We build hydraulic shop presses, and operators need to see how hard they are pressing. We want a dial pressure gauge that screws into the press cylinder and reads directly in tons of force.

1. **Reading.** The ram is 140 mm in diameter and the press is rated at 100 metric tons (637 bar). Show force in metric and US tons, to at least 140 metric tons, with divisions of 5 tons or finer.
2. **Accuracy.** Class 1.6 to EN 837-1.
3. **Overload.** The relief valve holds the system to 1,000 bar. The gauge must take that now and then without lasting change.
4. **Shock.** Pressure collapses when a pressed part breaks free, and the pump pulses. The pointer must stay readable, yet follow a full rise within 3 seconds at room temperature.
5. **Safety.** If a pressure part bursts inside, the front must stay in place and the pressure must escape away from the operator's face.
6. **Connection.** Upright, on a bottom stem to EN 837-1: G1/2 B, 20 mm long, with a 6 x 3 mm spigot, sealed by a flat washer on its end face. The fitter uses an ordinary open spanner.
7. **Room.** At most 120 mm across the front and 45 mm deep.
8. **Mass.** At most 0.75 kg ready for use, because only the stem carries it.
9. **Surroundings.** Unheated workshops, -10 to 50 °C. No electric supply or batteries.
10. **Delivery.** The sealing face and the start of the thread must arrive clean and undented.
11. **Volume.** About 20,000 a year, counting versions for other rams with their own scales.
12. **Cost.** A middle-priced product: cost matters, but not ahead of safety.

The maker will be an ordinary instrument firm with presses, lathes, mills, gear cutting, laser cutting, wire forming, brazing, welding, painting and plating. It can buy castings, forgings, mouldings, springs, glass, electronics and standard hardware.

## Design

## What the press asks of the gauge

The ram area is π/4 × 140² = 15,394 mm², so 100 metric tons (981 kN) needs 637 bar. A gauge should work below about three quarters of its scale under steady load, and below about 65% under a load that cycles, as here, which calls for at least 154 tons. I set full scale at 156 metric tons, or 994 bar. The press's rating then falls at 64% of the scale, and the 1,000 bar relief setting lies just past its end.

The load cases are:

- **Working:** up to 637 bar, many times a day.
- **Overload:** 1,000 bar. I design for 115% of full scale, about 1,150 bar.
- **Sudden release:** the pressure collapses and the pointer tries to slam back.
- **Burst:** oil enters a closed case behind a window.

## Getting enough movement at 1,000 bar

With no electric supply, the pressure itself must move the pointer. An oval tube that uncurls does this with no sliding seal. A tube strong enough for this pressure hardly moves, though. I estimate 0.98° of opening per turn at 994 bar for a 5.5 x 4.9 mm section with a 0.8 mm wall.

| Choice | Taken | Alternative | Why it loses |
|---|---|---|---|
| Tube form | coil of 2.43 turns, radius 32 | C-shape of 0.7 turn, same section | It opens 0.69° instead of 2.38°. The sector's 4.55 mm tail would shrink to about 1.3 mm, which lies inside the arbor's own seat. |
| Drive | link, sector and pinion | coil turns the pointer directly | 266° / 0.98° = 271 turns |
| Tube material | hard-drawn 316L | hard phosphor bronze | The bore is estimated to see 600 MPa, above the bronze's yield, and brazing heat would soften it. |
| Case | drawn stainless, 0.6 mm | cast brass, 2 mm | About 17,900 mm² of wall weighs 304 g instead of 85 g. The gauge would reach 0.88 kg. |
| Socket | hot forging | milled from bar | A 36 x 26 x 57.5 mm block loses more than half its volume as chips. |

The coil's turns stand 7.6 mm apart, which leaves 2.1 mm between them. The coil takes 24 mm of depth, and that still allows a case 39.9 mm deep.

## From 1.7 mm to 266 degrees

The hairspring takes back a little of the coil's 2.38°. The tip swings 2.31° at 41.6 mm from its centre of motion, so it travels 1.7 mm. The link runs at an angle to that path and takes up 1.3 mm. On the 4.55 mm tail this turns the sector 16.6°. The sector is cut for 176 teeth in the full circle and the pinion has 11, so the ratio is 16 and the pointer sweeps 266°.

This magnification is severe: 0.01 mm at the link moves the pointer 2°, or 1.2 tons. The pivots need 0.05 mm of play to run, so that play must never show. A hairspring loads the whole train one way, with 0.024 N mm at rest and 0.06 N mm at full scale. The link then carries only 0.06 × 16 / 4.55 = 0.21 N, and friction stays low.

Two adjustments are built in. A bow in the link changes its length to suit where the tip came to lie. A loop in the sector's tail opens or closes to set the span. The zero is set by the angle at which the pointer hub is tapped onto its 1:20 taper.

At rest the pointer leans on a wire stop 4° above true zero. At 115% of full scale the sector's spoke meets a pillar. That stop protects the teeth; the relief valve protects the tube.

## Keeping the oil in and the shock out

Oil touches only the socket, restrictor, tube and tip piece. Two silver-brazed laps seal them. At 994 bar the tip piece is pushed off with 22.6 mm² × 99.4 MPa = 2.2 kN. Its 4 mm lap offers 66 mm², so the braze sees 34 MPa.

A 0.6 mm orifice in the inlet blunts the pressure collapse. It does nothing for a pointer shaken through the press frame, so the case is filled with 0.19 litre of glycerine, which also lubricates the movement. The model still lists glycol, and that entry must be put right before release. The liquid stands 27 mm above centre and leaves about 40 ml of air. Warming from 20 to 50 °C expands the fill by about 3 ml.

The rubber fill plug doubles as the blow-out. It sits on top of the case in a 14 mm hole, so a burst vents upwards. I estimate that it leaves at 0.7 bar, about a third of what the window bears.

## Pieces, materials and processes

| Pieces | Material | Process | What it asks of the shape |
|---|---|---|---|
| Socket | brass CW617N | hot forged, turned, milled, tapped | 3° draft; tube seat and oil duct cut in line |
| Pressure tube | stainless 316L | bent and coiled cold | one wide bend, straight ends |
| Tip piece, pillars, link rivets, restrictor | brass C260 | cold headed, drilled where needed | simple steps, no undercuts |
| Plates, link, collet, sector | brass C260 | stamped; pivot holes and press seats reamed; sector hobbed | rounded inside corners |
| Spindle, arbor | brass C360 | turned; pinion hobbed | neighbouring steps below the tooth root |
| Pointer hub | brass C260 | turned, nickel plated | taper bore |
| Hairspring | phosphor bronze | coiled from strip | even growth |
| Stop wire | spring steel 301 | bent, blackened | bend radius twice the wire |
| Dial | aluminium 5052 | laser engraved and cut, painted | no tool for each scale |
| Pointer | aluminium 5052 | stamped, painted | rounded corners at tail and tip |
| Case, bezel | stainless 304 | drawn, pierced; bezel rolled shut | generous radii; straight skirt before rolling |
| Window; thread cap | PC; LDPE | injection moulded | even wall, draft |
| Gasket, socket seal, fill plug | NBR | compression moulded | small undercuts only |

Laser work on the dial suits 20,000 gauges split among several scales. The other pieces repeat often enough to pay for tools.

Bought parts are M2 and M3 pan-head screws, one M2 nut, two M3 washers and two 3 x 1 O-rings.

## Building it without reaching inside

1. Braze tube, socket and tip piece by induction, some seconds at 650 °C, far short of annealing the tube. Wash, proof load and leak test every one.
2. Build the movement between its plates, wind the hairspring half a turn and stake the pillars.
3. Screw the movement to the socket, set the link's bow and rivet the link.
4. Fit the dial and stop wire, calibrate, and tap on the pointer.
5. Add the socket seal and O-rings. Tilt the works stem first into the case, press them down on the seal and fit the two case screws.
6. Add gasket and window, and roll the bezel behind the case flange, where it catches 1.2 mm all round.
7. Fill, plug, fit the restrictor and push on the thread cap.

## Checked against the brief

| Need | Verdict |
|---|---|
| 140 tons, divisions of 5 or finer | Missed so far: the marks run to 156 metric and 170 US tons in steps of 2, the first after zero being 4, but numerals and unit names still have to be added to the engraving. |
| Class 1.6 | To be tested. Friction may cost 3° between rising and falling readings, or 1.1% of the scale. |
| 1,000 bar without lasting change | To be tested. The bore is estimated at 690 MPa at 1,150 bar, against a yield of 850. |
| Readable pointer, 3 s response | To be tested; one to two seconds expected. |
| Safe burst | To be tested on samples. |
| EN 837-1 stem, open spanner | Stem met: G1/2 B, clear for 20.5 mm up to the collar. Spanner to be tested: the 17 mm square above the collar leaves only 6.7 mm below the bezel, about the thickness of an ordinary jaw. If it binds, the stem must grow longer between collar and case. |
| 120 x 45 mm | Met: 108 x 39.9 mm. |
| 0.75 kg | Met: about 0.66 kg, of which 0.24 kg is glycerine. |
| -10 to 50 °C | To be tested; cold glycerine slows the pointer, and if it lags the press at -10 °C a thinner fill is needed. |
| No electric supply | Met. |
| Clean sealing face and thread start | Met: the cap leaves only the last 1.2 mm of thread bare. |
| 20,000 a year, middle price | Processes suit the volume; not costed. |

I accept these trade-offs, save the one marked open:

- The short tip travel and the 16:1 ratio make the gauge sensitive to friction.
- The zero stop hides anything below about 2.3 tons, so the ram may still be pressing when the dial reads 0. This one stays open: the dial needs a warning, and the buyer must be asked whether that is enough.
- The rolled bezel cannot be reopened, so a gauge that loses its zero is replaced.
- Once the plug's tip is snipped to vent the case, the gauge must stay upright.

design.py (build123d, millimetres) builds the pieces and their assembly, and ends with product, the parts list, where each made piece names the folder of its shop programs. Its other words: bodies: what moves as one, the first standing still; joins: how the copies of a body hold; joints: a tree, each at 0 in the pose drawn; holds_by: the pair that keeps a setting, or hand, or load; loose: taken away before the rest moves; stops: copies that meet at the end of a range; loops: pins that close a linkage; couples: gears, screws, belts and cables; springs: their two ends; order: each copy with the way it comes from, and how far; show: about six seconds of the product at work; stands: false if it is held, hung or bolted down; mounted: what a wall, door or bench holds; tube: a soft hose that may be pinched shut; flexes: a piece that bends as the hinge; part_of: the larger machine; yearly: how many are made in a year; spec: the ratings, loads, sizes and flows of such a product; turn: leaves its place by turning; fills: oil, gas, sand, potting or vacuum in a vessel, not drawn.

FILE: design.py
"""Liquid-filled Bourdon gauge, size 100, 0 to 1000 bar, read in tons on a 140 mm ram."""
from math import acos, cos, degrees, pi, radians, sin, tan

from build123d import *

# Sizes are in the dial's frame: x right, y up from the spindle, z forward from the back of the case.

# Housing
BEZEL_D, BEZEL_T, OPENING_D, BEZEL_R, BEZEL_DISH = 108, 0.5, 94.5, 2, 1
LIP_D, LIP_R = 104, 0.3  # rolled behind the flange
CASE_D, CASE_T, FLANGE_D, FLANGE_Z, BACK_R, FLANGE_R = 100, 0.6, 106.4, 32, 3, 1.2
RECESS, RECESS_L, RECESS_W, RECESS_SLOPE = 3, 33, 20, 30  # sinks the case screws
STEM_HOLE, PLUG_HOLE = 23, 14
GASKET_ID, GASKET_T, GASKET_H, GASKET_SQUEEZE, SQUEEZE = 101, 4.7, 5.9, 0.9, 0.2  # gaskets of 40 Shore A
WINDOW_D, WINDOW_T = 105.4, 3
WINDOW_Z = FLANGE_Z + GASKET_T - GASKET_SQUEEZE
BEZEL_SKIRT = WINDOW_Z + WINDOW_T - FLANGE_Z + CASE_T
M2_HOLE, M3_HOLE = 2.2, 3.2
SEAL_D, SEAL_GRIP = 25.6, 0.6
RING_D, RING_CORD, RING_SEAT_D, RING_SEAT = 3, 1, 5.4, 0.8  # O-rings round the case screws
PLUG_H, SPIKE_D, SPIKE_H = 7, 4, 3.5
PLUG_D, PLUG_T, PLUG_NECK_L, PLUG_BARB, PLUG_RAMP, VENT_D = 17, 1.5, 1.1, 0.8, 0.8, 2

# Socket
THREAD_D, THREAD_P = 20.955, 1.814  # G1/2 B, ISO 228
END_Y, FACE_Y, SPIGOT_D = -84, -81, 6  # gauge stem to EN 837-1
STEM_D, COLLAR_Y, RELIEF_D, RELIEF_W = 21, -63.5, 18.4, 1.3
FLATS, FLATS_Y, FLATS_L = 17, -57, 7.4
BLOCK_W, BLOCK_H, BLOCK_TOP, BLOCK_BOTTOM, BLOCK_R, FORGE_DRAFT = 27, 26, -26.5, -44, 2, 3
HORN, PAD_X = 9, -10.5  # the head leans out to the left for the tube's seat, and is cut back there for the stop nut
STEM_Z = CASE_T + RECESS + BLOCK_H / 2
DIAL_Z = STEM_Z + BLOCK_H / 2
SCREW_X, DIAL_SCREW_Y = 6.5, -40
MOUNT_Y, CASE_SCREW_X, LEDGE_Y, LEDGE = -33, 5.5, -36.8, 3.6  # screws of movement and case, seat of the movement
M3_DEPTH, M2_DEPTH, M4_DEPTH, TAP_RUNOUT = 6.5, 5.5, 6.5, 1.5
BORE_D, BORE_L, DUCT_D, DUCT_L = 3.3, 31, 3, 28  # oil way
RESTRICTOR_D, RESTRICTOR_P, RESTRICTOR_L, ORIFICE_D, KEY_AF, KEY_DEPTH = 4, 0.7, 5, 0.6, 2, 2.2
CAP_D, CAP_L, CAP_T, CAP_DRAFT, CAP_R, CAP_Y = 24.4, 26, 1.1, 2, 2, -92
CAP_RIBS, RIB_W, RIB_L, CAP_GRIP = 8, 0.8, 17, 0.3
GRIP_Z = FACE_Y - CAP_Y + (THREAD_D - RELIEF_D) / 2

# Bourdon tube and its tip
# The tube is drawn hard, to a yield strength of 850 MPa, which it keeps through a short silver braze. Its bore sees 600 at 994 bar.
TUBE_W, TUBE_H, TUBE_T, TUBE_Z, TUBE_SEAT, BRAZE_GAP = 4.9, 5.5, 0.8, 5.3, 5, 0.05
COIL_R, COIL_Y, COIL_A, PITCH, TUBE_END = 32, 11, 875, 7.6, 19
LEAD_A, LEAD_DIP, SEAT_RUN = 30, 15, 29  # the lead leans left and back from the stem's axis, on a tangent to the coil
# At 994 bar the section opens 0.98 degrees a turn; the hairspring takes a little of that back.
OPENS, POLE = 2.31, Vector(-2.8, COIL_Y + 3)  # the tip's swing from stop to full scale, and its centre
PROOF = 1.15  # of full scale
TIP_Z = TUBE_Z + PITCH * COIL_A / 360
TIP_D, TIP_L, TIP_SEAT, LUG_W, LUG_L, TIP_PIN = 7.8, 6, 4, 5, 4.5, 8.5

# Movement
MODULE, PINION_TEETH, SECTOR_TEETH, SHIFT, BACKLASH, PRESSURE_A = 0.3, 11, 176, 0.4, 0.03, 20
SECTOR_A, SECTOR_REST, FAN_TEETH, SECTOR_T = 21, -4.5 * 360 / SECTOR_TEETH, 17, 1
FAN_RIM, SPOKE_W, SPOKE_L = 1.8, 2.4, 23  # light, so that the hairspring outweighs it
OVERRUN, STOP_ARM = 19.2, 13  # the sector's swing until its spoke meets the second pillar, and where
TAIL, TAIL_A, LOOP_L, LOOP_W, BOSS_R, EYE_R = 4.55, -44, 4, 1.6, 2.2, 1.5
PLATE_T, FRONT_EDGE, BACK_EDGE, PILLAR_D, PILLAR_L, PEG_D = 1, 3.3, 2.4, 3.5, 7.6, 2
PIVOT_D, PIVOT_HOLE, END_PLAY, TIGHT, PILOT_PLAY, SHAFT_EDGE = 2.15, 2.2, 0.2, 0.03, 0.02, 0.3
SEAT_D, PINION_L, ARBOR_D = 2.7, 3.6, 4
LINK_T, LINK_W, BOW_D, BOW_W, LINK_PLAY, STAKE_H, STAKE_PLAY = 0.6, 3.8, 9, 1.2, 0.1, 0.5, 0.1
RIVET_D, SHOULDER_D, RIVET_HEAD_D, RIVET_HEAD_H = 1.2, 1.8, 2.8, 0.6
HAIR_T, HAIR_H, HAIR_R, HAIR_PITCH, HAIR_ARCS, HAIR_BEND = 0.1, 0.3, 4.4, 0.9, 15, 0.35
COLLET_D, COLLET_T, NOTCH = 7, 1, 0.9
FRONT_Z = DIAL_Z - LEDGE
BACK_Z = FRONT_Z - PILLAR_L
SECTOR_Z = TIP_Z - SECTOR_T / 2
PINION_Z = SECTOR_Z + SECTOR_T + 0.5 - PINION_L
HAIR_Z = PINION_Z - COLLET_T / 2
RATIO = SECTOR_TEETH / PINION_TEETH

# Dial and pointer
DIAL_D, DIAL_T, DIAL_HOLE, ENGRAVE = 97.4, 0.8, 6.5, 0.3
TRUE_ZERO_A, SPAN_A, REST_A, FULL_TONS, US_TON = 225, 270, 221, 156, 0.9072
SCALES = [  # last tick, metric tons a unit, radius of arc, of short ticks, of long ticks, width of long ticks
    (FULL_TONS, 1, 32.6, 29, 27.5, 1.05),
    (170, US_TON, 34, 37.6, 39.2, 0.75)]
TICK_W = 0.45
REACH, POINT_W, ROOT_W, POINTER_BOSS = 38, 0.9, 3.2, 8.4
FLARE_L, FLARE_W, FLARE_R = 18.2, 13.2, 1.8
HUB_D, HUB_BORE = 5.4, 2
TAPER, TAPER_GRIP = 1 / 20, 0.02  # the hub is tapped onto the spindle's end, and lifted off to set the zero again
POINTER_T, POINTER_Z, HUB_L, HUB_NECK = 0.4, 31.8, 1, 3.6
STOP_SCREW = Vector(-14.5, -36)
WIRE_D, WIRE_EYE_R, WIRE_A, WIRE_LEG, STOP_R = 0.4, 1.3, 193, 7.5, 37  # the stop ends in a plain post
FACE_Z = DIAL_Z + DIAL_T

ON_FLOOR = (Align.CENTER, Align.CENTER, Align.MIN)


def polar(r, angle):
    return Vector(r * cos(radians(angle)), r * sin(radians(angle)))


COIL = Vector(0, COIL_Y)
COIL_START_A = -180 + LEAD_A
COIL_END_A = COIL_START_A - COIL_A
FORK = Vector(0, COIL_Y - COIL_R / sin(radians(LEAD_A)))  # where the lead's line meets the stem's axis
LEAD = polar(cos(radians(LEAD_DIP)), 90 + LEAD_A) - (0, 0, sin(radians(LEAD_DIP)))
SEAT = Plane(FORK + LEAD * SEAT_RUN, x_dir=polar(1, LEAD_A), z_dir=LEAD)
TIP_MOUTH = COIL + polar(COIL_R, COIL_END_A) + polar(TUBE_END - TIP_SEAT, COIL_END_A - 90)
ARBOR = polar(MODULE * (PINION_TEETH + SECTOR_TEETH) / 2, SECTOR_A)
PINS = [ARBOR + polar(TAIL, SECTOR_A + SECTOR_REST + TAIL_A), TIP_MOUTH + polar(TIP_PIN, COIL_END_A - 90)]
LINK = PINS[1] - PINS[0]
HOOK_R = (PILLAR_D + HAIR_T) / 2
HAIR_RADII = [HAIR_R + i * HAIR_PITCH / 2 for i in range(HAIR_ARCS)]
PILLARS = [polar(-HAIR_RADII[-1] - HOOK_R, SECTOR_A),
           ARBOR - Vector(STOP_ARM, (SPOKE_W + PILLAR_D) / 2).rotate(Axis.Z, SECTOR_A + SECTOR_REST + OVERRUN)]
MOUNTS = [Vector(x, MOUNT_Y) for x in (-SCREW_X, SCREW_X)]
CASE_SCREWS = [Vector(x, MOUNT_Y) for x in (-CASE_SCREW_X, CASE_SCREW_X)]
DIAL_SCREWS = [Vector(x, DIAL_SCREW_Y) for x in (-SCREW_X, SCREW_X)]


def drawn_cup(rim_d):
    """The case as it leaves the draw, its flange rim_d across."""
    under = FLANGE_Z - CASE_T
    with BuildPart() as cup:
        with BuildSketch(Plane.XZ) as section:
            Polygon((0, 0), (CASE_D / 2, 0), (CASE_D / 2, under), (rim_d / 2, under),
                    (rim_d / 2, under + 3), (0, under + 3), align=None)
            wall = section.vertices().group_by(Axis.X)[1].sort_by(Axis.Y)
            fillet(wall[0], BACK_R)
            fillet(wall[1], FLANGE_R)
        revolve()
        with BuildSketch(), Locations((0, MOUNT_Y)):
            SlotOverall(RECESS_L, RECESS_W)
        extrude(amount=RECESS, taper=90 - RECESS_SLOPE, mode=Mode.SUBTRACT)
        fillet(cup.edges(Select.LAST).group_by(Axis.Z)[0] + cup.edges(Select.LAST).group_by(Axis.Z)[-1], BACK_R)
        offset(amount=-CASE_T, openings=cup.faces().sort_by(Axis.Z)[-2:])
    return cup.part


def make_case():
    with BuildPart() as case:
        add(drawn_cup(FLANGE_D))
        for d, side in ((STEM_HOLE, 1), (PLUG_HOLE, -1)):
            with BuildSketch(Plane.XZ.offset(side * (CASE_D / 2 - 3))), Locations((0, STEM_Z)):
                Circle(d / 2)
            extrude(amount=side * 4, mode=Mode.SUBTRACT)
        with Locations(CASE_SCREWS):
            Hole(M3_HOLE / 2)
    return case.part


def bezel_ring(inner_d, skirt, rolled):
    """The ring lies on the window at z = 0; its skirt reaches back, straight or rolled in."""
    bore = BEZEL_D / 2 - BEZEL_T
    with BuildPart() as ring:
        with BuildSketch(Plane.XZ):
            with BuildLine() as inside:
                Polyline((inner_d / 2, 0), (OPENING_D / 2 + 1, 0), (bore, BEZEL_DISH), (bore, -skirt))
                fillet(inside.vertices().sort_by(Axis.Y)[-1:] + inside.vertices().sort_by(Axis.X)[1:2], BEZEL_R)
                if rolled:
                    Line((bore, -skirt), (LIP_D / 2, -skirt))
                    fillet(inside.vertices().sort_by_distance((bore, -skirt))[0], LIP_R)
                offset(amount=BEZEL_T, side=Side.LEFT)
            make_face()
        revolve()
    return ring.part


def make_bezel():
    return bezel_ring(OPENING_D, BEZEL_SKIRT, rolled=True)


def make_window():
    with BuildPart() as window:
        with BuildSketch():
            Circle(WINDOW_D / 2)
        extrude(amount=WINDOW_T, taper=1)
        fillet(window.edges().sort_by(Axis.Z)[-1], 0.5)
    return window.part


def make_window_gasket():
    with BuildPart() as gasket:
        Cylinder(BEZEL_D / 2 - BEZEL_T, GASKET_H, align=ON_FLOOR)
        with Locations((0, 0, GASKET_H)):
            CounterBoreHole(GASKET_ID / 2, WINDOW_D / 2, GASKET_H - GASKET_T)
    return gasket.part


def make_socket_seal():
    """A saddle round the stem, between the socket's shoulder at z = 0 and the inside of the case; drawn unsqueezed."""
    with BuildPart() as seal:
        with BuildSketch(Plane.XZ), Locations((0, -BLOCK_BOTTOM - GASKET_SQUEEZE)):
            Circle(CASE_D / 2 - CASE_T)
        extrude(amount=SEAL_D, both=True)
        Cylinder(SEAL_D / 2, SEAL_D, align=(Align.CENTER, Align.CENTER, Align.MAX), mode=Mode.INTERSECT)
        Hole((STEM_D - SEAL_GRIP) / 2)
    return seal.part


def make_fill_plug():
    """Also the blow-out: the thin skirt slips its ramp below 1 bar. Snipping the spike vents the case. Drawn unsqueezed."""
    hole, neck = PLUG_HOLE / 2, PLUG_HOLE / 2 + SQUEEZE
    crest, end = -PLUG_NECK_L - PLUG_RAMP, -PLUG_NECK_L - 2 * PLUG_RAMP
    with BuildPart() as plug:
        with BuildSketch(Plane.XZ) as section:
            Polygon((VENT_D / 2, 0), (neck - PLUG_T, 0), (neck - PLUG_T, end), (hole - SQUEEZE, end), (hole + PLUG_BARB, crest),
                    (neck, -PLUG_NECK_L), (neck, 0), (PLUG_D / 2, 0), (PLUG_D / 2, PLUG_T),
                    (SPIKE_D / 2, PLUG_T), (SPIKE_D / 2, PLUG_H - SPIKE_H), (0.25, PLUG_H), (0, PLUG_H),
                    (0, PLUG_H - SPIKE_H + 1), (VENT_D / 2, PLUG_H - SPIKE_H), align=None)
            fillet(section.vertices().sort_by_distance((PLUG_D / 2, PLUG_T))[0], 1)
            fillet(section.vertices().sort_by_distance((SPIKE_D / 2, PLUG_H - SPIKE_H))[0], 6)
        revolve()
    return plug.part


def forged_block(height):
    """The socket's head, drafted both ways from the stem's axis."""
    side, bottom = BLOCK_W / 2, BLOCK_BOTTOM - BLOCK_R - 0.5
    with BuildPart() as block:
        with BuildSketch() as outline:
            Polygon((-side + 1, bottom), (side, bottom), (side, BLOCK_TOP), (-side - HORN, BLOCK_TOP), align=None)
            fillet(outline.vertices(), BLOCK_R)
        extrude(amount=height / 2, taper=FORGE_DRAFT)
        mirror(about=Plane.XY)
    return block.part


def spanner_flats():
    """The four hollows that leave a square on the stem, a corner to the front."""
    with BuildPart() as hollows:
        with BuildSketch(), Locations((FLATS / 2, FLATS_Y)):
            Polygon((0, -FLATS_L / 2), (4, -FLATS_L / 2 - 1.5), (4, FLATS_L / 2 + 1.5), (0, FLATS_L / 2), align=None)
        extrude(amount=FLATS / 2, both=True)
    return [hollows.part.rotate(Axis.Y, a) for a in range(45, 360, 90)]


def stem_outline():
    """Radius and height of the turned stem, from the spigot up."""
    crest, root = THREAD_D / 2, RELIEF_D / 2
    return [(SPIGOT_D / 2, END_Y), (SPIGOT_D / 2, FACE_Y), (root, FACE_Y), (crest, FACE_Y + crest - root),
            (crest, COLLAR_Y - RELIEF_W - 0.8), (root, COLLAR_Y - RELIEF_W), (root, COLLAR_Y),
            (STEM_D / 2, COLLAR_Y + 0.8), (STEM_D / 2, BLOCK_BOTTOM)]


def blind_hole(place, d, depth, thread=0, thread_depth=0):
    """The room of a drilled and tapped hole that goes down from place."""
    with BuildPart() as hole:
        with BuildSketch(Plane.XZ):
            Polygon((0, 0), (0, -depth - 0.3 * d), (d / 2, -depth), (d / 2, 0), align=None)
            if thread:
                Rectangle(thread / 2, thread_depth, align=(Align.MIN, Align.MAX))
        revolve()
    return place * hole.part


def make_socket():
    """The stem's axis is y; the origin lies on it, level with the spindle."""
    front = BLOCK_H / 2
    with BuildPart() as socket:
        add(forged_block(BLOCK_H))
        split(bisect_by=Plane.ZX.offset(BLOCK_BOTTOM))
        with BuildSketch():
            Polygon((0, END_Y), *stem_outline(), (0, BLOCK_BOTTOM), align=None)
        revolve(axis=Axis.Y)
        add(spanner_flats(), mode=Mode.SUBTRACT)
        with Locations((0, LEDGE_Y, front - LEDGE), (PAD_X - BLOCK_W, BLOCK_BOTTOM, front - LEDGE)):
            Box(2 * BLOCK_W, BLOCK_W, LEDGE, align=(Align.CENTER, Align.MIN, Align.MIN), mode=Mode.SUBTRACT)
        split(bisect_by=SEAT, keep=Keep.BOTTOM)
        with BuildSketch(SEAT):
            SlotOverall(TUBE_H + 2 * BRAZE_GAP, TUBE_W + 2 * BRAZE_GAP, rotation=90)
        extrude(amount=-TUBE_SEAT, mode=Mode.SUBTRACT)
        with Locations([(p.X, p.Y, -front) for p in CASE_SCREWS]):
            Cylinder(RING_SEAT_D / 2, RING_SEAT, align=ON_FLOOR, mode=Mode.SUBTRACT)
        add([blind_hole(Location((0, END_Y, 0), (90, 0, 0)), BORE_D, BORE_L, RESTRICTOR_D, M4_DEPTH),
             blind_hole(SEAT.location, DUCT_D, DUCT_L),
             *[blind_hole(Pos(p.X, p.Y, front), 1.6, M2_DEPTH + TAP_RUNOUT, 2, M2_DEPTH) for p in DIAL_SCREWS],
             *[blind_hole(Location((p.X, p.Y, z), (flip, 0, 0)), 2.5, M3_DEPTH + TAP_RUNOUT, 3, M3_DEPTH)
               for places, z, flip in ((MOUNTS, front - LEDGE, 0), (CASE_SCREWS, -front, 180)) for p in places]], mode=Mode.SUBTRACT)
    return socket.part


def make_restrictor():
    with BuildPart() as screw:
        Cylinder(RESTRICTOR_D / 2, RESTRICTOR_L, align=ON_FLOOR)
        chamfer(screw.edges().filter_by(GeomType.CIRCLE), 0.4)
        with BuildSketch():
            RegularPolygon(KEY_AF / 2, 6, major_radius=False)
        extrude(amount=KEY_DEPTH, mode=Mode.SUBTRACT)
        Hole(ORIFICE_D / 2)
    return screw.part


def make_thread_cap():
    with BuildPart() as cap:
        with BuildSketch(Plane.XY.offset(CAP_L)):
            Circle(CAP_D / 2)
        extrude(amount=-CAP_L, taper=CAP_DRAFT)
        fillet(cap.edges().sort_by(Axis.Z)[0], CAP_R)
        outside = cap.part
        offset(amount=-CAP_T, openings=cap.faces().sort_by(Axis.Z)[-1])
        # ribs with sloped flanks pinch the first turns of the thread
        with BuildSketch(Plane(((THREAD_D - CAP_GRIP) / 2, 0, GRIP_Z), (0, 1, 0), (1, 0, -tan(radians(0.5))))):
            with Locations((0, RIB_L / 2 - GRIP_Z)):
                Rectangle(RIB_W, RIB_L)
        rib = extrude(amount=0.8, taper=-70, mode=Mode.PRIVATE)
        with PolarLocations(0, CAP_RIBS, 180 / CAP_RIBS):
            add(rib)
        add(outside, mode=Mode.INTERSECT)
    return cap.part


def tube_lead():
    """From the floor of the socket's seat back to the coil's first turn, in one wide bend."""
    with BuildLine() as lead:
        FilletPolyline(SEAT.origin - LEAD * TUBE_SEAT, FORK + LEAD * ((TUBE_Z - STEM_Z) / LEAD.Z),
                       COIL + polar(COIL_R, COIL_START_A) + (0, 0, TUBE_Z - STEM_Z), radius=COIL_R)
    return lead.wire()


def make_bourdon_tube():
    """Its origin is the socket's."""
    with BuildSketch() as section:
        SlotOverall(TUBE_H, TUBE_W, rotation=90)
        SlotOverall(TUBE_H - 2 * TUBE_T, TUBE_W - 2 * TUBE_T, rotation=90, mode=Mode.SUBTRACT)

    rise = TIP_Z - TUBE_Z
    places = [Pos(0, COIL_Y, TUBE_Z - STEM_Z + share * rise) * Rot(Z=COIL_START_A - share * COIL_A) for share in (0, 0.5, 1)]
    oval = Pos(X=COIL_R) * (Plane.XZ * section.sketch)
    with BuildPart() as tube:
        sweep(SEAT.offset(-TUBE_SEAT) * section.sketch, tube_lead())
        for place in places[:2]:
            sweep(place * oval, place * Edge.make_helix(PITCH, rise / 2, COIL_R, lefthand=True), is_frenet=True)
        extrude(places[2] * oval, TUBE_END)
    return tube.part


def make_tip_piece():
    """A cap for the tube's end, its mouth at z = 0, with a flat lug for the link."""
    with BuildPart() as tip:
        Cylinder(TIP_D / 2, TIP_L, align=ON_FLOOR)
        with BuildSketch(Plane.XY.offset(TIP_L)):
            Circle(LUG_W / 2)
            Rectangle(LUG_W, SECTOR_T, mode=Mode.INTERSECT)
        extrude(amount=LUG_L)
        with BuildSketch():
            SlotOverall(TUBE_H + 2 * BRAZE_GAP, TUBE_W + 2 * BRAZE_GAP, rotation=90)
        extrude(amount=TIP_SEAT, mode=Mode.SUBTRACT)
        with Locations(Location((0, 0, TIP_PIN), (90, 0, 0))):
            Hole((RIVET_D + STAKE_PLAY) / 2)
    return tip.part


def tip_radius(teeth, shift):
    return MODULE * (teeth / 2 + 1 + shift)


def tooth_gap(teeth, shift):
    """The space between two involute teeth, about +x."""
    alpha, tip = radians(PRESSURE_A), tip_radius(teeth, shift)
    base, root = MODULE * teeth / 2 * cos(alpha), tip - 2.25 * MODULE
    half = (pi / 2 - 2 * shift * tan(alpha) + BACKLASH / MODULE) / teeth - tan(alpha) + alpha
    low = max(base, root + 0.05)
    radii = [low + (tip + 0.02 - low) * i / 5 for i in range(6)]
    flank = [polar(r, degrees(half + tan(acos(base / r)) - acos(base / r))) for r in radii]
    with BuildSketch() as gap:
        with BuildLine():
            Spline(flank)
            Polyline(flank[-1], flank[-1] + (MODULE, 0), (tip + MODULE, 0))
            Polyline((root, 0), flank[0] * (root / low), flank[0])
            mirror(about=Plane.XZ)
        make_face()
    return gap.sketch


def sector_blank():
    """The fan points to -x. The loop of the tail is opened or closed to set the span."""
    half, rim = FAN_TEETH * 180 / SECTOR_TEETH, tip_radius(SECTOR_TEETH, -SHIFT)
    with BuildSketch() as tail:
        with Locations((TAIL / 2, 0)):
            SlotCenterToCenter(2 * LOOP_L, TAIL + LOOP_W, rotation=90)
            SlotCenterToCenter(2 * LOOP_L, TAIL - LOOP_W, rotation=90, mode=Mode.SUBTRACT)
        split(bisect_by=Plane.XZ)
        with Locations((TAIL, 0)):
            Circle(EYE_R)
    with BuildSketch() as blank:
        with BuildLine():
            arc = CenterArc((0, 0), rim, 180 - half, 2 * half)
            upper = [arc @ 0, polar(rim - FAN_RIM, 180 - half), Vector(-SPOKE_L, SPOKE_W / 2), Vector(0, SPOKE_W / 2)]
            Polyline(*upper, *[(p.X, -p.Y) for p in upper[::-1]])
        make_face()
        Circle(BOSS_R)
        add(tail.sketch, rotation=TAIL_A)
        offset(amount=0.4)
        offset(amount=-0.4)  # rounds the inside corners for the punch
    return blank.sketch


def make_sector():
    with BuildPart() as sector:
        with BuildSketch():
            add(sector_blank())
            with PolarLocations(0, FAN_TEETH + 1, 180 - FAN_TEETH * 180 / SECTOR_TEETH, (FAN_TEETH + 1) * 360 / SECTOR_TEETH):
                add(tooth_gap(SECTOR_TEETH, -SHIFT), mode=Mode.SUBTRACT)
        extrude(amount=SECTOR_T)
        Hole(SEAT_D / 2)
        with Locations(polar(TAIL, TAIL_A)):
            Hole((RIVET_D + STAKE_PLAY) / 2)
    return sector.part


def stepped(steps, edge=0):
    """A round piece from z = 0 up: a diameter and the height where it ends, for each step."""
    with BuildPart() as pin:
        for (d, top), (_, bottom) in zip(steps, [(0, 0)] + steps):
            with Locations((0, 0, bottom)):
                Cylinder(d / 2, top - bottom, align=ON_FLOOR)
        if edge:
            rims = pin.edges().filter_by(GeomType.CIRCLE).sort_by(Axis.Z)
            chamfer([rims[0], rims[-1]], edge)
    return pin.part


SHAFT_Z, SPINDLE_END = BACK_Z - PLATE_T - 0.5, POINTER_Z + POINTER_T + STAKE_H
TAPER_END_D = HUB_BORE + TAPER_GRIP
TAPER_L = (PIVOT_D - TAPER_END_D) / TAPER
# A pilot leads onto each press seat and is the shoulder that faces the plate.
ARBOR_STEPS = [(d, z - SHAFT_Z) for d, z in (
    (PIVOT_D, BACK_Z + END_PLAY / 2), (ARBOR_D, SECTOR_Z), (SEAT_D + TIGHT, SECTOR_Z + SECTOR_T),
    (SEAT_D - PILOT_PLAY, FRONT_Z - END_PLAY / 2), (PIVOT_D, FRONT_Z + PLATE_T + 0.5))]
SPINDLE_STEPS = [(d, z - SHAFT_Z) for d, z in (
    (PIVOT_D, BACK_Z + END_PLAY / 2), (SEAT_D - PILOT_PLAY, PINION_Z - COLLET_T), (SEAT_D + TIGHT, PINION_Z),
    (2 * tip_radius(PINION_TEETH, SHIFT), PINION_Z + PINION_L), (SEAT_D, FRONT_Z - END_PLAY / 2), (PIVOT_D, SPINDLE_END))]


def make_arbor():
    return stepped(ARBOR_STEPS, SHAFT_EDGE)


def make_spindle():
    with BuildPart() as spindle:
        add(stepped(SPINDLE_STEPS))
        chamfer(spindle.edges().filter_by(GeomType.CIRCLE).sort_by(Axis.Z)[0], SHAFT_EDGE)
        end = spindle.faces().sort_by(Axis.Z)[-1]
        chamfer(end.edges(), TAPER * TAPER_L / 2, TAPER_L, reference=end)
        with BuildSketch(Plane.XY.offset(PINION_Z - SHAFT_Z)), PolarLocations(0, PINION_TEETH, 180 / PINION_TEETH):
            add(tooth_gap(PINION_TEETH, SHIFT))
        extrude(amount=PINION_L, mode=Mode.SUBTRACT)
    return spindle.part


def make_pillar():
    """As staked over both plates."""
    ends = [STAKE_H, STAKE_H + PLATE_T, STAKE_H + PLATE_T + PILLAR_L, STAKE_H + 2 * PLATE_T + PILLAR_L, 2 * (STAKE_H + PLATE_T) + PILLAR_L]
    return stepped(list(zip((1.5 * PEG_D, PEG_D, PILLAR_D, PEG_D, 1.5 * PEG_D), ends)), 0.2)


SHOULDER_L = LINK_T + 2 * LINK_PLAY


def make_link_rivet():
    """As staked; the link turns on the shoulder."""
    neck = STAKE_H + SECTOR_T
    return stepped([(1.5 * RIVET_D, STAKE_H), (RIVET_D, neck), (SHOULDER_D, neck + SHOULDER_L),
                    (RIVET_HEAD_D, neck + SHOULDER_L + RIVET_HEAD_H)], 0.2)


def make_link():
    """Squeezing or spreading the bow sets its length by 1 each way, to suit where the tube's tip came to lie."""
    middle = (LINK.length / 2, 0)
    with BuildPart() as link:
        with BuildSketch() as outline:
            SlotCenterPoint(middle, (0, 0), LINK_W)
            with Locations(middle):
                Circle(BOW_D / 2)
                fillet(outline.vertices().sort_by_distance(middle)[:4], LINK_T)
                Circle(BOW_D / 2 - BOW_W, mode=Mode.SUBTRACT)
        extrude(amount=LINK_T)
        with Locations((0, 0), (LINK.length, 0)):
            Hole((SHOULDER_D + LINK_PLAY) / 2)
    return link.part


def plate(edge, mounts):
    with BuildPart() as sheet:
        with BuildSketch():
            Polygon(PILLARS[0], *(mounts or PILLARS[1:]), ARBOR, align=None)
            offset(amount=edge)
        extrude(amount=PLATE_T)
        for d, places in ((PIVOT_HOLE, [(0, 0), ARBOR]), (PEG_D + STAKE_PLAY, PILLARS), (M3_HOLE, mounts)):
            if places:
                with Locations(places):
                    Hole(d / 2)
    return sheet.part


def make_front_plate():
    return plate(FRONT_EDGE, MOUNTS)


def make_back_plate():
    return plate(BACK_EDGE, [])


def make_collet():
    """The hairspring's inner leg lies against the wall of the notch, which is filled with solder."""
    with BuildPart() as collet:
        with BuildSketch() as outline:
            with Locations(Rot(Z=180)):
                Circle(COLLET_D / 2)
            with Locations((COLLET_D / 2, (HAIR_T - NOTCH) / 2 - HAIR_BEND)):
                SlotCenterToCenter(2 * NOTCH, NOTCH, mode=Mode.SUBTRACT)
            fillet(outline.vertices().sort_by(Axis.X)[-2:], HAIR_BEND)
        extrude(amount=COLLET_T)
        Hole(SEAT_D / 2)
    return collet.part


HAIR_TIP = Vector(COLLET_D / 2 - NOTCH, -HAIR_BEND)


def hair_path():
    """A leg out of the collet's notch, half turns that grow evenly, and a hook bent outward round the pillar on -x."""
    with BuildLine() as path:
        edge = Line(HAIR_TIP, (HAIR_R - HAIR_BEND, -HAIR_BEND))
        for r, angle in [(HAIR_BEND, 90), *[(r, 180) for r in HAIR_RADII], (HOOK_R, -180)]:
            edge = JernArc(edge @ 1, edge % 1, r, angle)
    return path.wire()


def make_hairspring():
    path = hair_path()
    with BuildPart() as spring:
        with BuildSketch(Plane(HAIR_TIP, x_dir=(0, 1, 0), z_dir=(1, 0, 0))):
            Rectangle(HAIR_T, HAIR_H)
        sweep(path=path)
    return spring.part


def ticks():
    """Angle, inner and outer radius, and width of each tick; the zero marks stand where the stop holds the pointer."""
    for last, unit, arc, short, long, bold in SCALES:
        for tons in (0, *range(4, last + 1, 2)):
            angle = min(REST_A, TRUE_ZERO_A - SPAN_A * tons * unit / FULL_TONS)
            end, width = (short, TICK_W) if tons % 10 else (long, bold)
            yield angle, *sorted((arc, end)), width


def make_dial():
    with BuildPart() as dial:
        Cylinder(DIAL_D / 2, DIAL_T, align=ON_FLOOR)
        Hole(DIAL_HOLE / 2)
        with Locations(*DIAL_SCREWS, STOP_SCREW):
            Hole(M2_HOLE / 2)
        with BuildSketch(Plane.XY.offset(DIAL_T)):
            add([Rot(Z=angle) * Pos(X=(inner + outer) / 2) * Face.make_rect(outer - inner, width) for angle, inner, outer, width in ticks()])
            for _, _, arc, *_ in SCALES:
                SlotArc(Edge.make_circle(arc, start_angle=TRUE_ZERO_A - SPAN_A, end_angle=REST_A), TICK_W)
        extrude(amount=-ENGRAVE, mode=Mode.SUBTRACT)
    return dial.part


def make_pointer():
    """It points to +x; the flared tail balances it."""
    with BuildPart() as pointer:
        with BuildSketch() as outline:
            with BuildLine():
                Polyline((REACH, 0), (REACH, POINT_W / 2), (0, ROOT_W / 2), (-3, ROOT_W / 2))
                RadiusArc((-3, ROOT_W / 2), (1.2 - FLARE_L, FLARE_W / 2), 30)
                mirror(about=Plane.XZ)
                ThreePointArc((1.2 - FLARE_L, FLARE_W / 2), (-FLARE_L, 0), (1.2 - FLARE_L, -FLARE_W / 2))
            make_face()
            Circle(POINTER_BOSS / 2)
            fillet(outline.vertices().group_by(Axis.X)[0], FLARE_R)
            fillet(outline.vertices().group_by(Axis.X)[-1], 0.3)
        extrude(amount=POINTER_T)
        Hole(HUB_NECK / 2 + STAKE_PLAY / 2)
    return pointer.part


HUB_H = SPINDLE_END - POINTER_Z + HUB_L


def hub(steps, edge):
    """The bore narrows from the back, as the spindle's end does."""
    with BuildPart() as bush:
        add(stepped(steps, edge))
        Hole(HUB_BORE / 2)
        Cone((HUB_BORE + TAPER * HUB_H) / 2, HUB_BORE / 2, HUB_H, align=ON_FLOOR, mode=Mode.SUBTRACT)
    return bush.part


def make_pointer_hub():
    """As riveted over the pointer, on a taper mandrel that keeps the bore."""
    return hub([(HUB_D, HUB_L), (HUB_NECK, HUB_L + POINTER_T), (HUB_D, HUB_H)], 0.25)


STOP_POST = polar(STOP_R, REST_A) + polar((ROOT_W + (POINT_W - ROOT_W) * STOP_R / REACH + WIRE_D) / 2, REST_A + 90) - STOP_SCREW


def wire_path():
    """An eye round the screw, a dog-leg along the dial, and a post that the pointer rests on."""
    with BuildLine() as path:
        eye = CenterArc((0, 0), WIRE_EYE_R, WIRE_A + 90, 180)
        FilletPolyline(eye @ 1, eye @ 1 + polar(WIRE_LEG, WIRE_A), STOP_POST,
                       STOP_POST + (0, 0, POINTER_Z - FACE_Z + 1), radius=2 * WIRE_D)
    return path.wire()


def make_stop_wire():
    path = wire_path()
    with BuildPart() as wire:
        with BuildSketch(Plane(path @ 0, z_dir=path % 0)):
            Circle(WIRE_D / 2)
        sweep(path=path)
    return wire.part


def make_screw(d, length, head_d, head_h):
    """ISO 7045 pan head with a cross recess."""
    with BuildPart() as screw:
        Cylinder(head_d / 2, head_h, align=ON_FLOOR)
        fillet(screw.edges().sort_by(Axis.Z)[-1], 0.55 * head_h)
        Cylinder(d / 2, length, align=(Align.CENTER, Align.CENTER, Align.MAX))
        for plane in (Plane.XZ, Plane.YZ):
            with BuildSketch(plane), Locations((0, head_h)):
                Trapezoid(0.55 * head_d, 0.7 * head_h, 55, rotation=180, align=(Align.CENTER, Align.MIN))
            extrude(amount=d / 8, both=True, mode=Mode.SUBTRACT)
    return screw.part


NUT_H, WASHER_T = 1.6, 0.5


def make_nut():
    with BuildPart() as nut:  # ISO 4032 M2
        with BuildSketch():
            RegularPolygon(4 / 2, 6, major_radius=False)
        extrude(amount=NUT_H)
        Hole(2 / 2)
    return nut.part


def make_washer():
    with BuildPart() as washer:  # ISO 7089 M3
        Cylinder(7 / 2, WASHER_T, align=ON_FLOOR)
        Hole(M3_HOLE / 2)
    return washer.part


def make_o_ring():
    with BuildPart() as ring:
        Torus((RING_D + RING_CORD) / 2, RING_CORD / 2)
    return ring.part


UPRIGHT = Location((0, 0, -CAP_Y), (90, 0, 0))


def on_dial(point, z, angle=0):
    return UPRIGHT * Pos(point.X, point.Y, z) * Rot(Z=angle)


def on_stem(y):
    return Pos(0, -STEM_Z, y - CAP_Y)


def at(point, z):
    return list(on_dial(point, z).position)


MIDDLE = Vector(0, 0)

if __name__ == "__main__":
    pillar, rivet, washer, o_ring = make_pillar(), make_link_rivet(), make_washer(), make_o_ring()
    m2, m3 = make_screw(2, 5, 4, 1.6), make_screw(3, 6, 5.6, 2.4)
    assembly = Compound(children=[
        on_dial(MIDDLE, STEM_Z) * make_socket(),  # Socket-1
        on_stem(END_Y + 0.5) * make_restrictor(),  # Restrictor-1
        on_dial(MIDDLE, STEM_Z) * make_bourdon_tube(),  # Bourdon tube-1
        on_dial(TIP_MOUTH, TIP_Z, COIL_END_A) * Rot(X=90) * make_tip_piece(),  # Tip piece-1
        on_dial(MIDDLE, BACK_Z - PLATE_T) * make_back_plate(),  # Back plate-1
        on_dial(MIDDLE, FRONT_Z) * make_front_plate(),  # Front plate-1
        *[on_dial(p, BACK_Z - PLATE_T - STAKE_H) * pillar for p in PILLARS],  # Pillar
        on_dial(MIDDLE, SHAFT_Z, SECTOR_A) * make_spindle(),  # Spindle-1
        on_dial(MIDDLE, PINION_Z - COLLET_T, SECTOR_A) * make_collet(),  # Collet-1
        on_dial(MIDDLE, HAIR_Z, SECTOR_A) * make_hairspring(),  # Hairspring-1
        on_dial(ARBOR, SHAFT_Z) * make_arbor(),  # Arbor-1
        on_dial(ARBOR, SECTOR_Z, SECTOR_A + SECTOR_REST) * make_sector(),  # Sector-1
        on_dial(PINS[0], SECTOR_Z + SECTOR_T + LINK_PLAY, LINK.get_angle(Vector(1, 0))) * make_link(),  # Link-1
        *[on_dial(p, SECTOR_Z - STAKE_H) * rivet for p in PINS],  # Link rivet
        *[on_dial(p, FRONT_Z + PLATE_T) * m3 for p in MOUNTS],  # Movement screw
        on_dial(MIDDLE, DIAL_Z) * make_dial(),  # Dial-1
        *[on_dial(p, FACE_Z) * m2 for p in DIAL_SCREWS],  # Dial screw
        on_dial(STOP_SCREW, FACE_Z + WIRE_D / 2) * make_stop_wire(),  # Stop wire-1
        on_dial(STOP_SCREW, FACE_Z + WIRE_D, 45) * make_screw(2, 4, 4, 1.6),  # Stop screw-1
        on_dial(STOP_SCREW, DIAL_Z - NUT_H, 30) * make_nut(),  # Stop nut-1
        on_dial(MIDDLE, POINTER_Z - HUB_L) * make_pointer_hub(),  # Pointer hub-1
        on_dial(MIDDLE, POINTER_Z, REST_A) * make_pointer(),  # Pointer-1
        on_dial(MIDDLE, 0) * make_case(),  # Case-1
        *[on_dial(p, RECESS + CASE_T + RING_SEAT / 2) * o_ring for p in CASE_SCREWS],  # O-ring
        *[on_dial(p, RECESS - WASHER_T) * washer for p in CASE_SCREWS],  # Case washer
        *[on_dial(p, RECESS - WASHER_T) * Rot(X=180) * m3 for p in CASE_SCREWS],  # Case screw
        on_stem(BLOCK_BOTTOM + GASKET_SQUEEZE / 2) * make_socket_seal(),  # Socket seal-1
        on_dial(MIDDLE, FLANGE_Z - GASKET_SQUEEZE / 2) * make_window_gasket(),  # Window gasket-1
        on_dial(MIDDLE, WINDOW_Z) * make_window(),  # Window-1
        on_dial(MIDDLE, WINDOW_Z + WINDOW_T) * make_bezel(),  # Bezel-1
        on_stem(CASE_D / 2 - SQUEEZE / 2) * make_fill_plug(),  # Fill plug-1
        on_stem(CAP_Y) * make_thread_cap(),  # Thread cap-1
    ])

FRONT, BACK, UP, DOWN = [0, -1, 0], [0, 1, 0], [0, 0, 1], [0, 0, -1]
SWEEP = REST_A - TRUE_ZERO_A + SPAN_A
TILT = 20  # the works go into the case stem first


def made(name, material, finish, **more):
    return {name: {"folder": name.lower().replace(" ", "_"), "material": material, "finish": finish, **more}}


def put(way, *copies, travel=20):
    return {"put": list(copies), "from": way, "travel": travel}


product = {
    "name": "Liquid-filled shop press gauge",
    "yearly": 20000,
    "part_of": "hydraulic shop press",
    "stands": False,
    "mounted": ["Socket-1"],
    "pieces": {
        **made("Socket", "brass CW617N", "brass", threads=[
            {"male": False, "d": RESTRICTOR_D, "pitch": RESTRICTOR_P, "from": [0, END_Y, 0], "to": [0, END_Y + M4_DEPTH, 0]},
            {"male": True, "d": THREAD_D, "pitch": THREAD_P, "from": [0, FACE_Y, 0], "to": [0, COLLAR_Y - RELIEF_W, 0]}]),
        **made("Restrictor", "brass C260", "brass", threads=[
            {"male": True, "d": RESTRICTOR_D, "pitch": RESTRICTOR_P, "from": [0, 0, 0], "to": [0, 0, RESTRICTOR_L]}]),
        **made("Bourdon tube", "stainless steel 316L", "stainless steel"),  # seamless, drawn hard
        **made("Tip piece", "brass C260", "brass"),
        **made("Back plate", "brass C260", "brass"),
        **made("Front plate", "brass C260", "brass"),
        **made("Pillar", "brass C260", "brass", set=True),
        **made("Spindle", "brass C360", "brass"),
        **made("Collet", "brass C260", "brass"),
        **made("Hairspring", "phosphor bronze", "bronze", flexible=True),
        **made("Arbor", "brass C360", "brass"),
        **made("Sector", "brass C260", "brass"),
        **made("Link", "brass C260", "brass"),
        **made("Link rivet", "brass C260", "brass", set=True),
        **made("Dial", "aluminium 5052-H32", "black paint", inside="white paint"),
        **made("Stop wire", "stainless spring steel 301", "blackened steel"),
        **made("Pointer hub", "brass C260", "nickel", set=True),
        **made("Pointer", "aluminium 5052-H32", "white paint"),
        **made("Case", "stainless steel 304", "stainless steel"),
        **made("Socket seal", "rubber NBR", "black rubber"),
        **made("Window gasket", "rubber NBR", "black rubber"),
        **made("Window", "PC", "clear"),
        **made("Bezel", "stainless steel 304", "polished stainless steel", set=True),
        **made("Fill plug", "rubber NBR", "black rubber"),
        **made("Thread cap", "LDPE", "#f0e6de plastic", flexible=True),  # its wall stretches over the thread
        "Movement screw": {"bought": "ISO7045 M3x6"},
        "Dial screw": {"bought": "ISO7045 M2x5"},
        "Stop screw": {"bought": "ISO7045 M2x4"},
        "Stop nut": {"bought": "ISO4032 M2"},
        "Case screw": {"bought": "ISO7045 M3x6", "finish": "stainless steel"},
        "Case washer": {"bought": "ISO7089 M3", "finish": "stainless steel"},
        "O-ring": {"bought": "ORING 3x1", "material": "rubber NBR"},
    },
    "bodies": {
        "frame": ["Socket-1"],
        "tip": ["Tip piece-1", "Link rivet-2"],
        "link": ["Link-1"],
        "sector": ["Sector-1", "Arbor-1", "Link rivet-1"],
        "pointer": ["Spindle-1", "Collet-1", "Pointer hub-1", "Pointer-1"],
        "cap": ["Thread cap-1"],
    },
    "joins": [
        # silver-brazed by induction in a jig: some seconds at 650 C, far short of annealing the tube
        ["Bourdon tube-1", "Socket-1", "solder"], ["Bourdon tube-1", "Tip piece-1", "solder"],
        ["Restrictor-1", "Socket-1", "glue"],  # thread locker, as on all the screws
        ["Spindle-1", "Collet-1", "press"], ["Hairspring-1", "Collet-1", "solder"], ["Hairspring-1", "Pillar-1", "solder"],
        *[[f"Pillar-{n}", f"{side} plate-1", "stake"] for n in (1, 2) for side in ("Back", "Front")],
        ["Link rivet-1", "Sector-1", "stake"], ["Link rivet-2", "Tip piece-1", "stake"],
        ["Arbor-1", "Sector-1", "press"], ["Pointer hub-1", "Pointer-1", "stake"],
        ["Spindle-1", "Pointer hub-1", "press"],  # on the taper; it sets the zero
        ["Bezel-1", "Case-1", "crimp"], ["Fill plug-1", "Case-1", "snap"],
    ],
    "joints": [
        {"name": "cap", "type": "slide", "on": "frame", "moves": "cap", "at": at(Vector(0, FACE_Y), STEM_Z), "axis": DOWN,
         "range": [0, 22], "loose": True, "holds_by": ["Thread cap-1", "Socket-1"]},
        {"name": "tube", "type": "hinge", "on": "frame", "moves": "tip", "at": at(POLE, TIP_Z), "axis": FRONT,
         "range": [0, PROOF * OPENS], "flexes": "Bourdon tube-1", "holds_by": "load"},  # the whole coil bends
        {"name": "link", "type": "hinge", "on": "tip", "moves": "link", "at": at(PINS[1], TIP_Z + SECTOR_T), "axis": FRONT},
        {"name": "sector", "type": "hinge", "on": "frame", "moves": "sector", "at": at(ARBOR, TIP_Z), "axis": FRONT},
        {"name": "pointer", "type": "hinge", "on": "frame", "moves": "pointer", "at": at(MIDDLE, HAIR_Z), "axis": BACK,
         "range": [0, OVERRUN * RATIO], "holds_by": "load"},
    ],
    "loops": [{"between": ["link", "sector"], "at": at(PINS[0], TIP_Z + SECTOR_T), "axis": FRONT}],
    "couples": [{"follows": "pointer", "drive": "sector", "ratio": RATIO, "between": ["Spindle-1", "Sector-1"]}],
    "springs": [{"copy": "Hairspring-1", "from": ["frame", at(PILLARS[0] + polar(HOOK_R, SECTOR_A), HAIR_Z)],
                 "to": ["pointer", at(HAIR_TIP.rotate(Axis.Z, SECTOR_A), HAIR_Z)]}],
    "stops": [{"joint": "pointer", "at": 0, "between": ["Pointer-1", "Stop wire-1"]},
              {"joint": "tube", "at": PROOF * OPENS, "between": ["Sector-1", "Pillar-2"]}],
    "fills": [{"in": "Case-1", "of": "glycol", "litres": 0.19}],
    "order": [
        put(UP, "Case-1"),
        {"group": "works", "steps": [
            put(UP, "Socket-1"), put([LEAD.X, -LEAD.Z, LEAD.Y], "Bourdon tube-1", travel=TUBE_SEAT + 2),
            put([sin(radians(COIL_END_A)), 0, -cos(radians(COIL_END_A))], "Tip piece-1", travel=6),
            {"group": "movement", "steps": [
                put(FRONT, "Back plate-1"), put(FRONT, "Pillar-1", "Pillar-2"),
                {"group": "pinion", "steps": [put(FRONT, "Spindle-1"), put(BACK, "Collet-1"), put(BACK, "Hairspring-1")]},
                put(FRONT, "@pinion"),
                {"group": "lever", "steps": [put(FRONT, "Arbor-1"), put(FRONT, "Sector-1"), put(FRONT, "Link-1"), put(FRONT, "Link rivet-1")]},
                put(FRONT, "@lever"), put(FRONT, "Front plate-1")]},
            put(FRONT, "@movement"), put(FRONT, "Movement screw-1", "Movement screw-2"), put(FRONT, "Link rivet-2"),
            {"group": "face", "steps": [put(FRONT, "Dial-1"), put(FRONT, "Stop wire-1"), put(FRONT, "Stop screw-1"), put(BACK, "Stop nut-1")]},
            put(FRONT, "@face"), put(FRONT, "Dial screw-1", "Dial screw-2"),
            {"group": "hand", "steps": [put(FRONT, "Pointer hub-1"), put(FRONT, "Pointer-1")]},
            put(FRONT, "@hand"), put(DOWN, "Socket seal-1", travel=45), put(BACK, "O-ring-1", "O-ring-2")]},
        {"put": ["@works"], "turn": {"at": at(Vector(0, -CASE_D / 2 - 2), DIAL_Z), "axis": [1, 0, 0], "angle": TILT},
         "from": [0, -sin(radians(TILT)), cos(radians(TILT))], "travel": 140},
        put(BACK, "Case washer-1", "Case washer-2"), put(BACK, "Case screw-1", "Case screw-2"),  # with the works pressed down on the seal
        put(FRONT, "Window gasket-1"), put(FRONT, "Window-1"), put(FRONT, "Bezel-1"),
        put(UP, "Fill plug-1"), put(DOWN, "Restrictor-1"), put(DOWN, "Thread cap-1", travel=25),
    ],
    "show": [{"move": {"cap": 22}, "seconds": 1}, {"move": {"tube": 0.64 * OPENS}, "seconds": 2},
             {"move": {"tube": OPENS}, "seconds": 1.5}, {"move": {"tube": 0}, "seconds": 1.5}],
    "spec": {
        "size": [BEZEL_D, 40, None], "grams": 600,
        "mates": [["Socket-1", "G1/2 male", at(Vector(0, COLLAR_Y), STEM_Z), UP]],  # EN 837-1: seals on its end face, with no shoulder
        "loads": [{"in": "Bourdon tube-1", "bar": 1000}, {"in": "Socket-1", "bar": 1000}],
        "work": [{"drive": "tube", "by": "fluid", "out": "pointer", "travel": SWEEP}],
        "flows": [{"of": "hydraulic oil", "bar": 1000, "in": at(Vector(0, END_Y + 1), STEM_Z), "out": at(TIP_MOUTH, TIP_Z), "bore": ORIFICE_D}],
    },
}
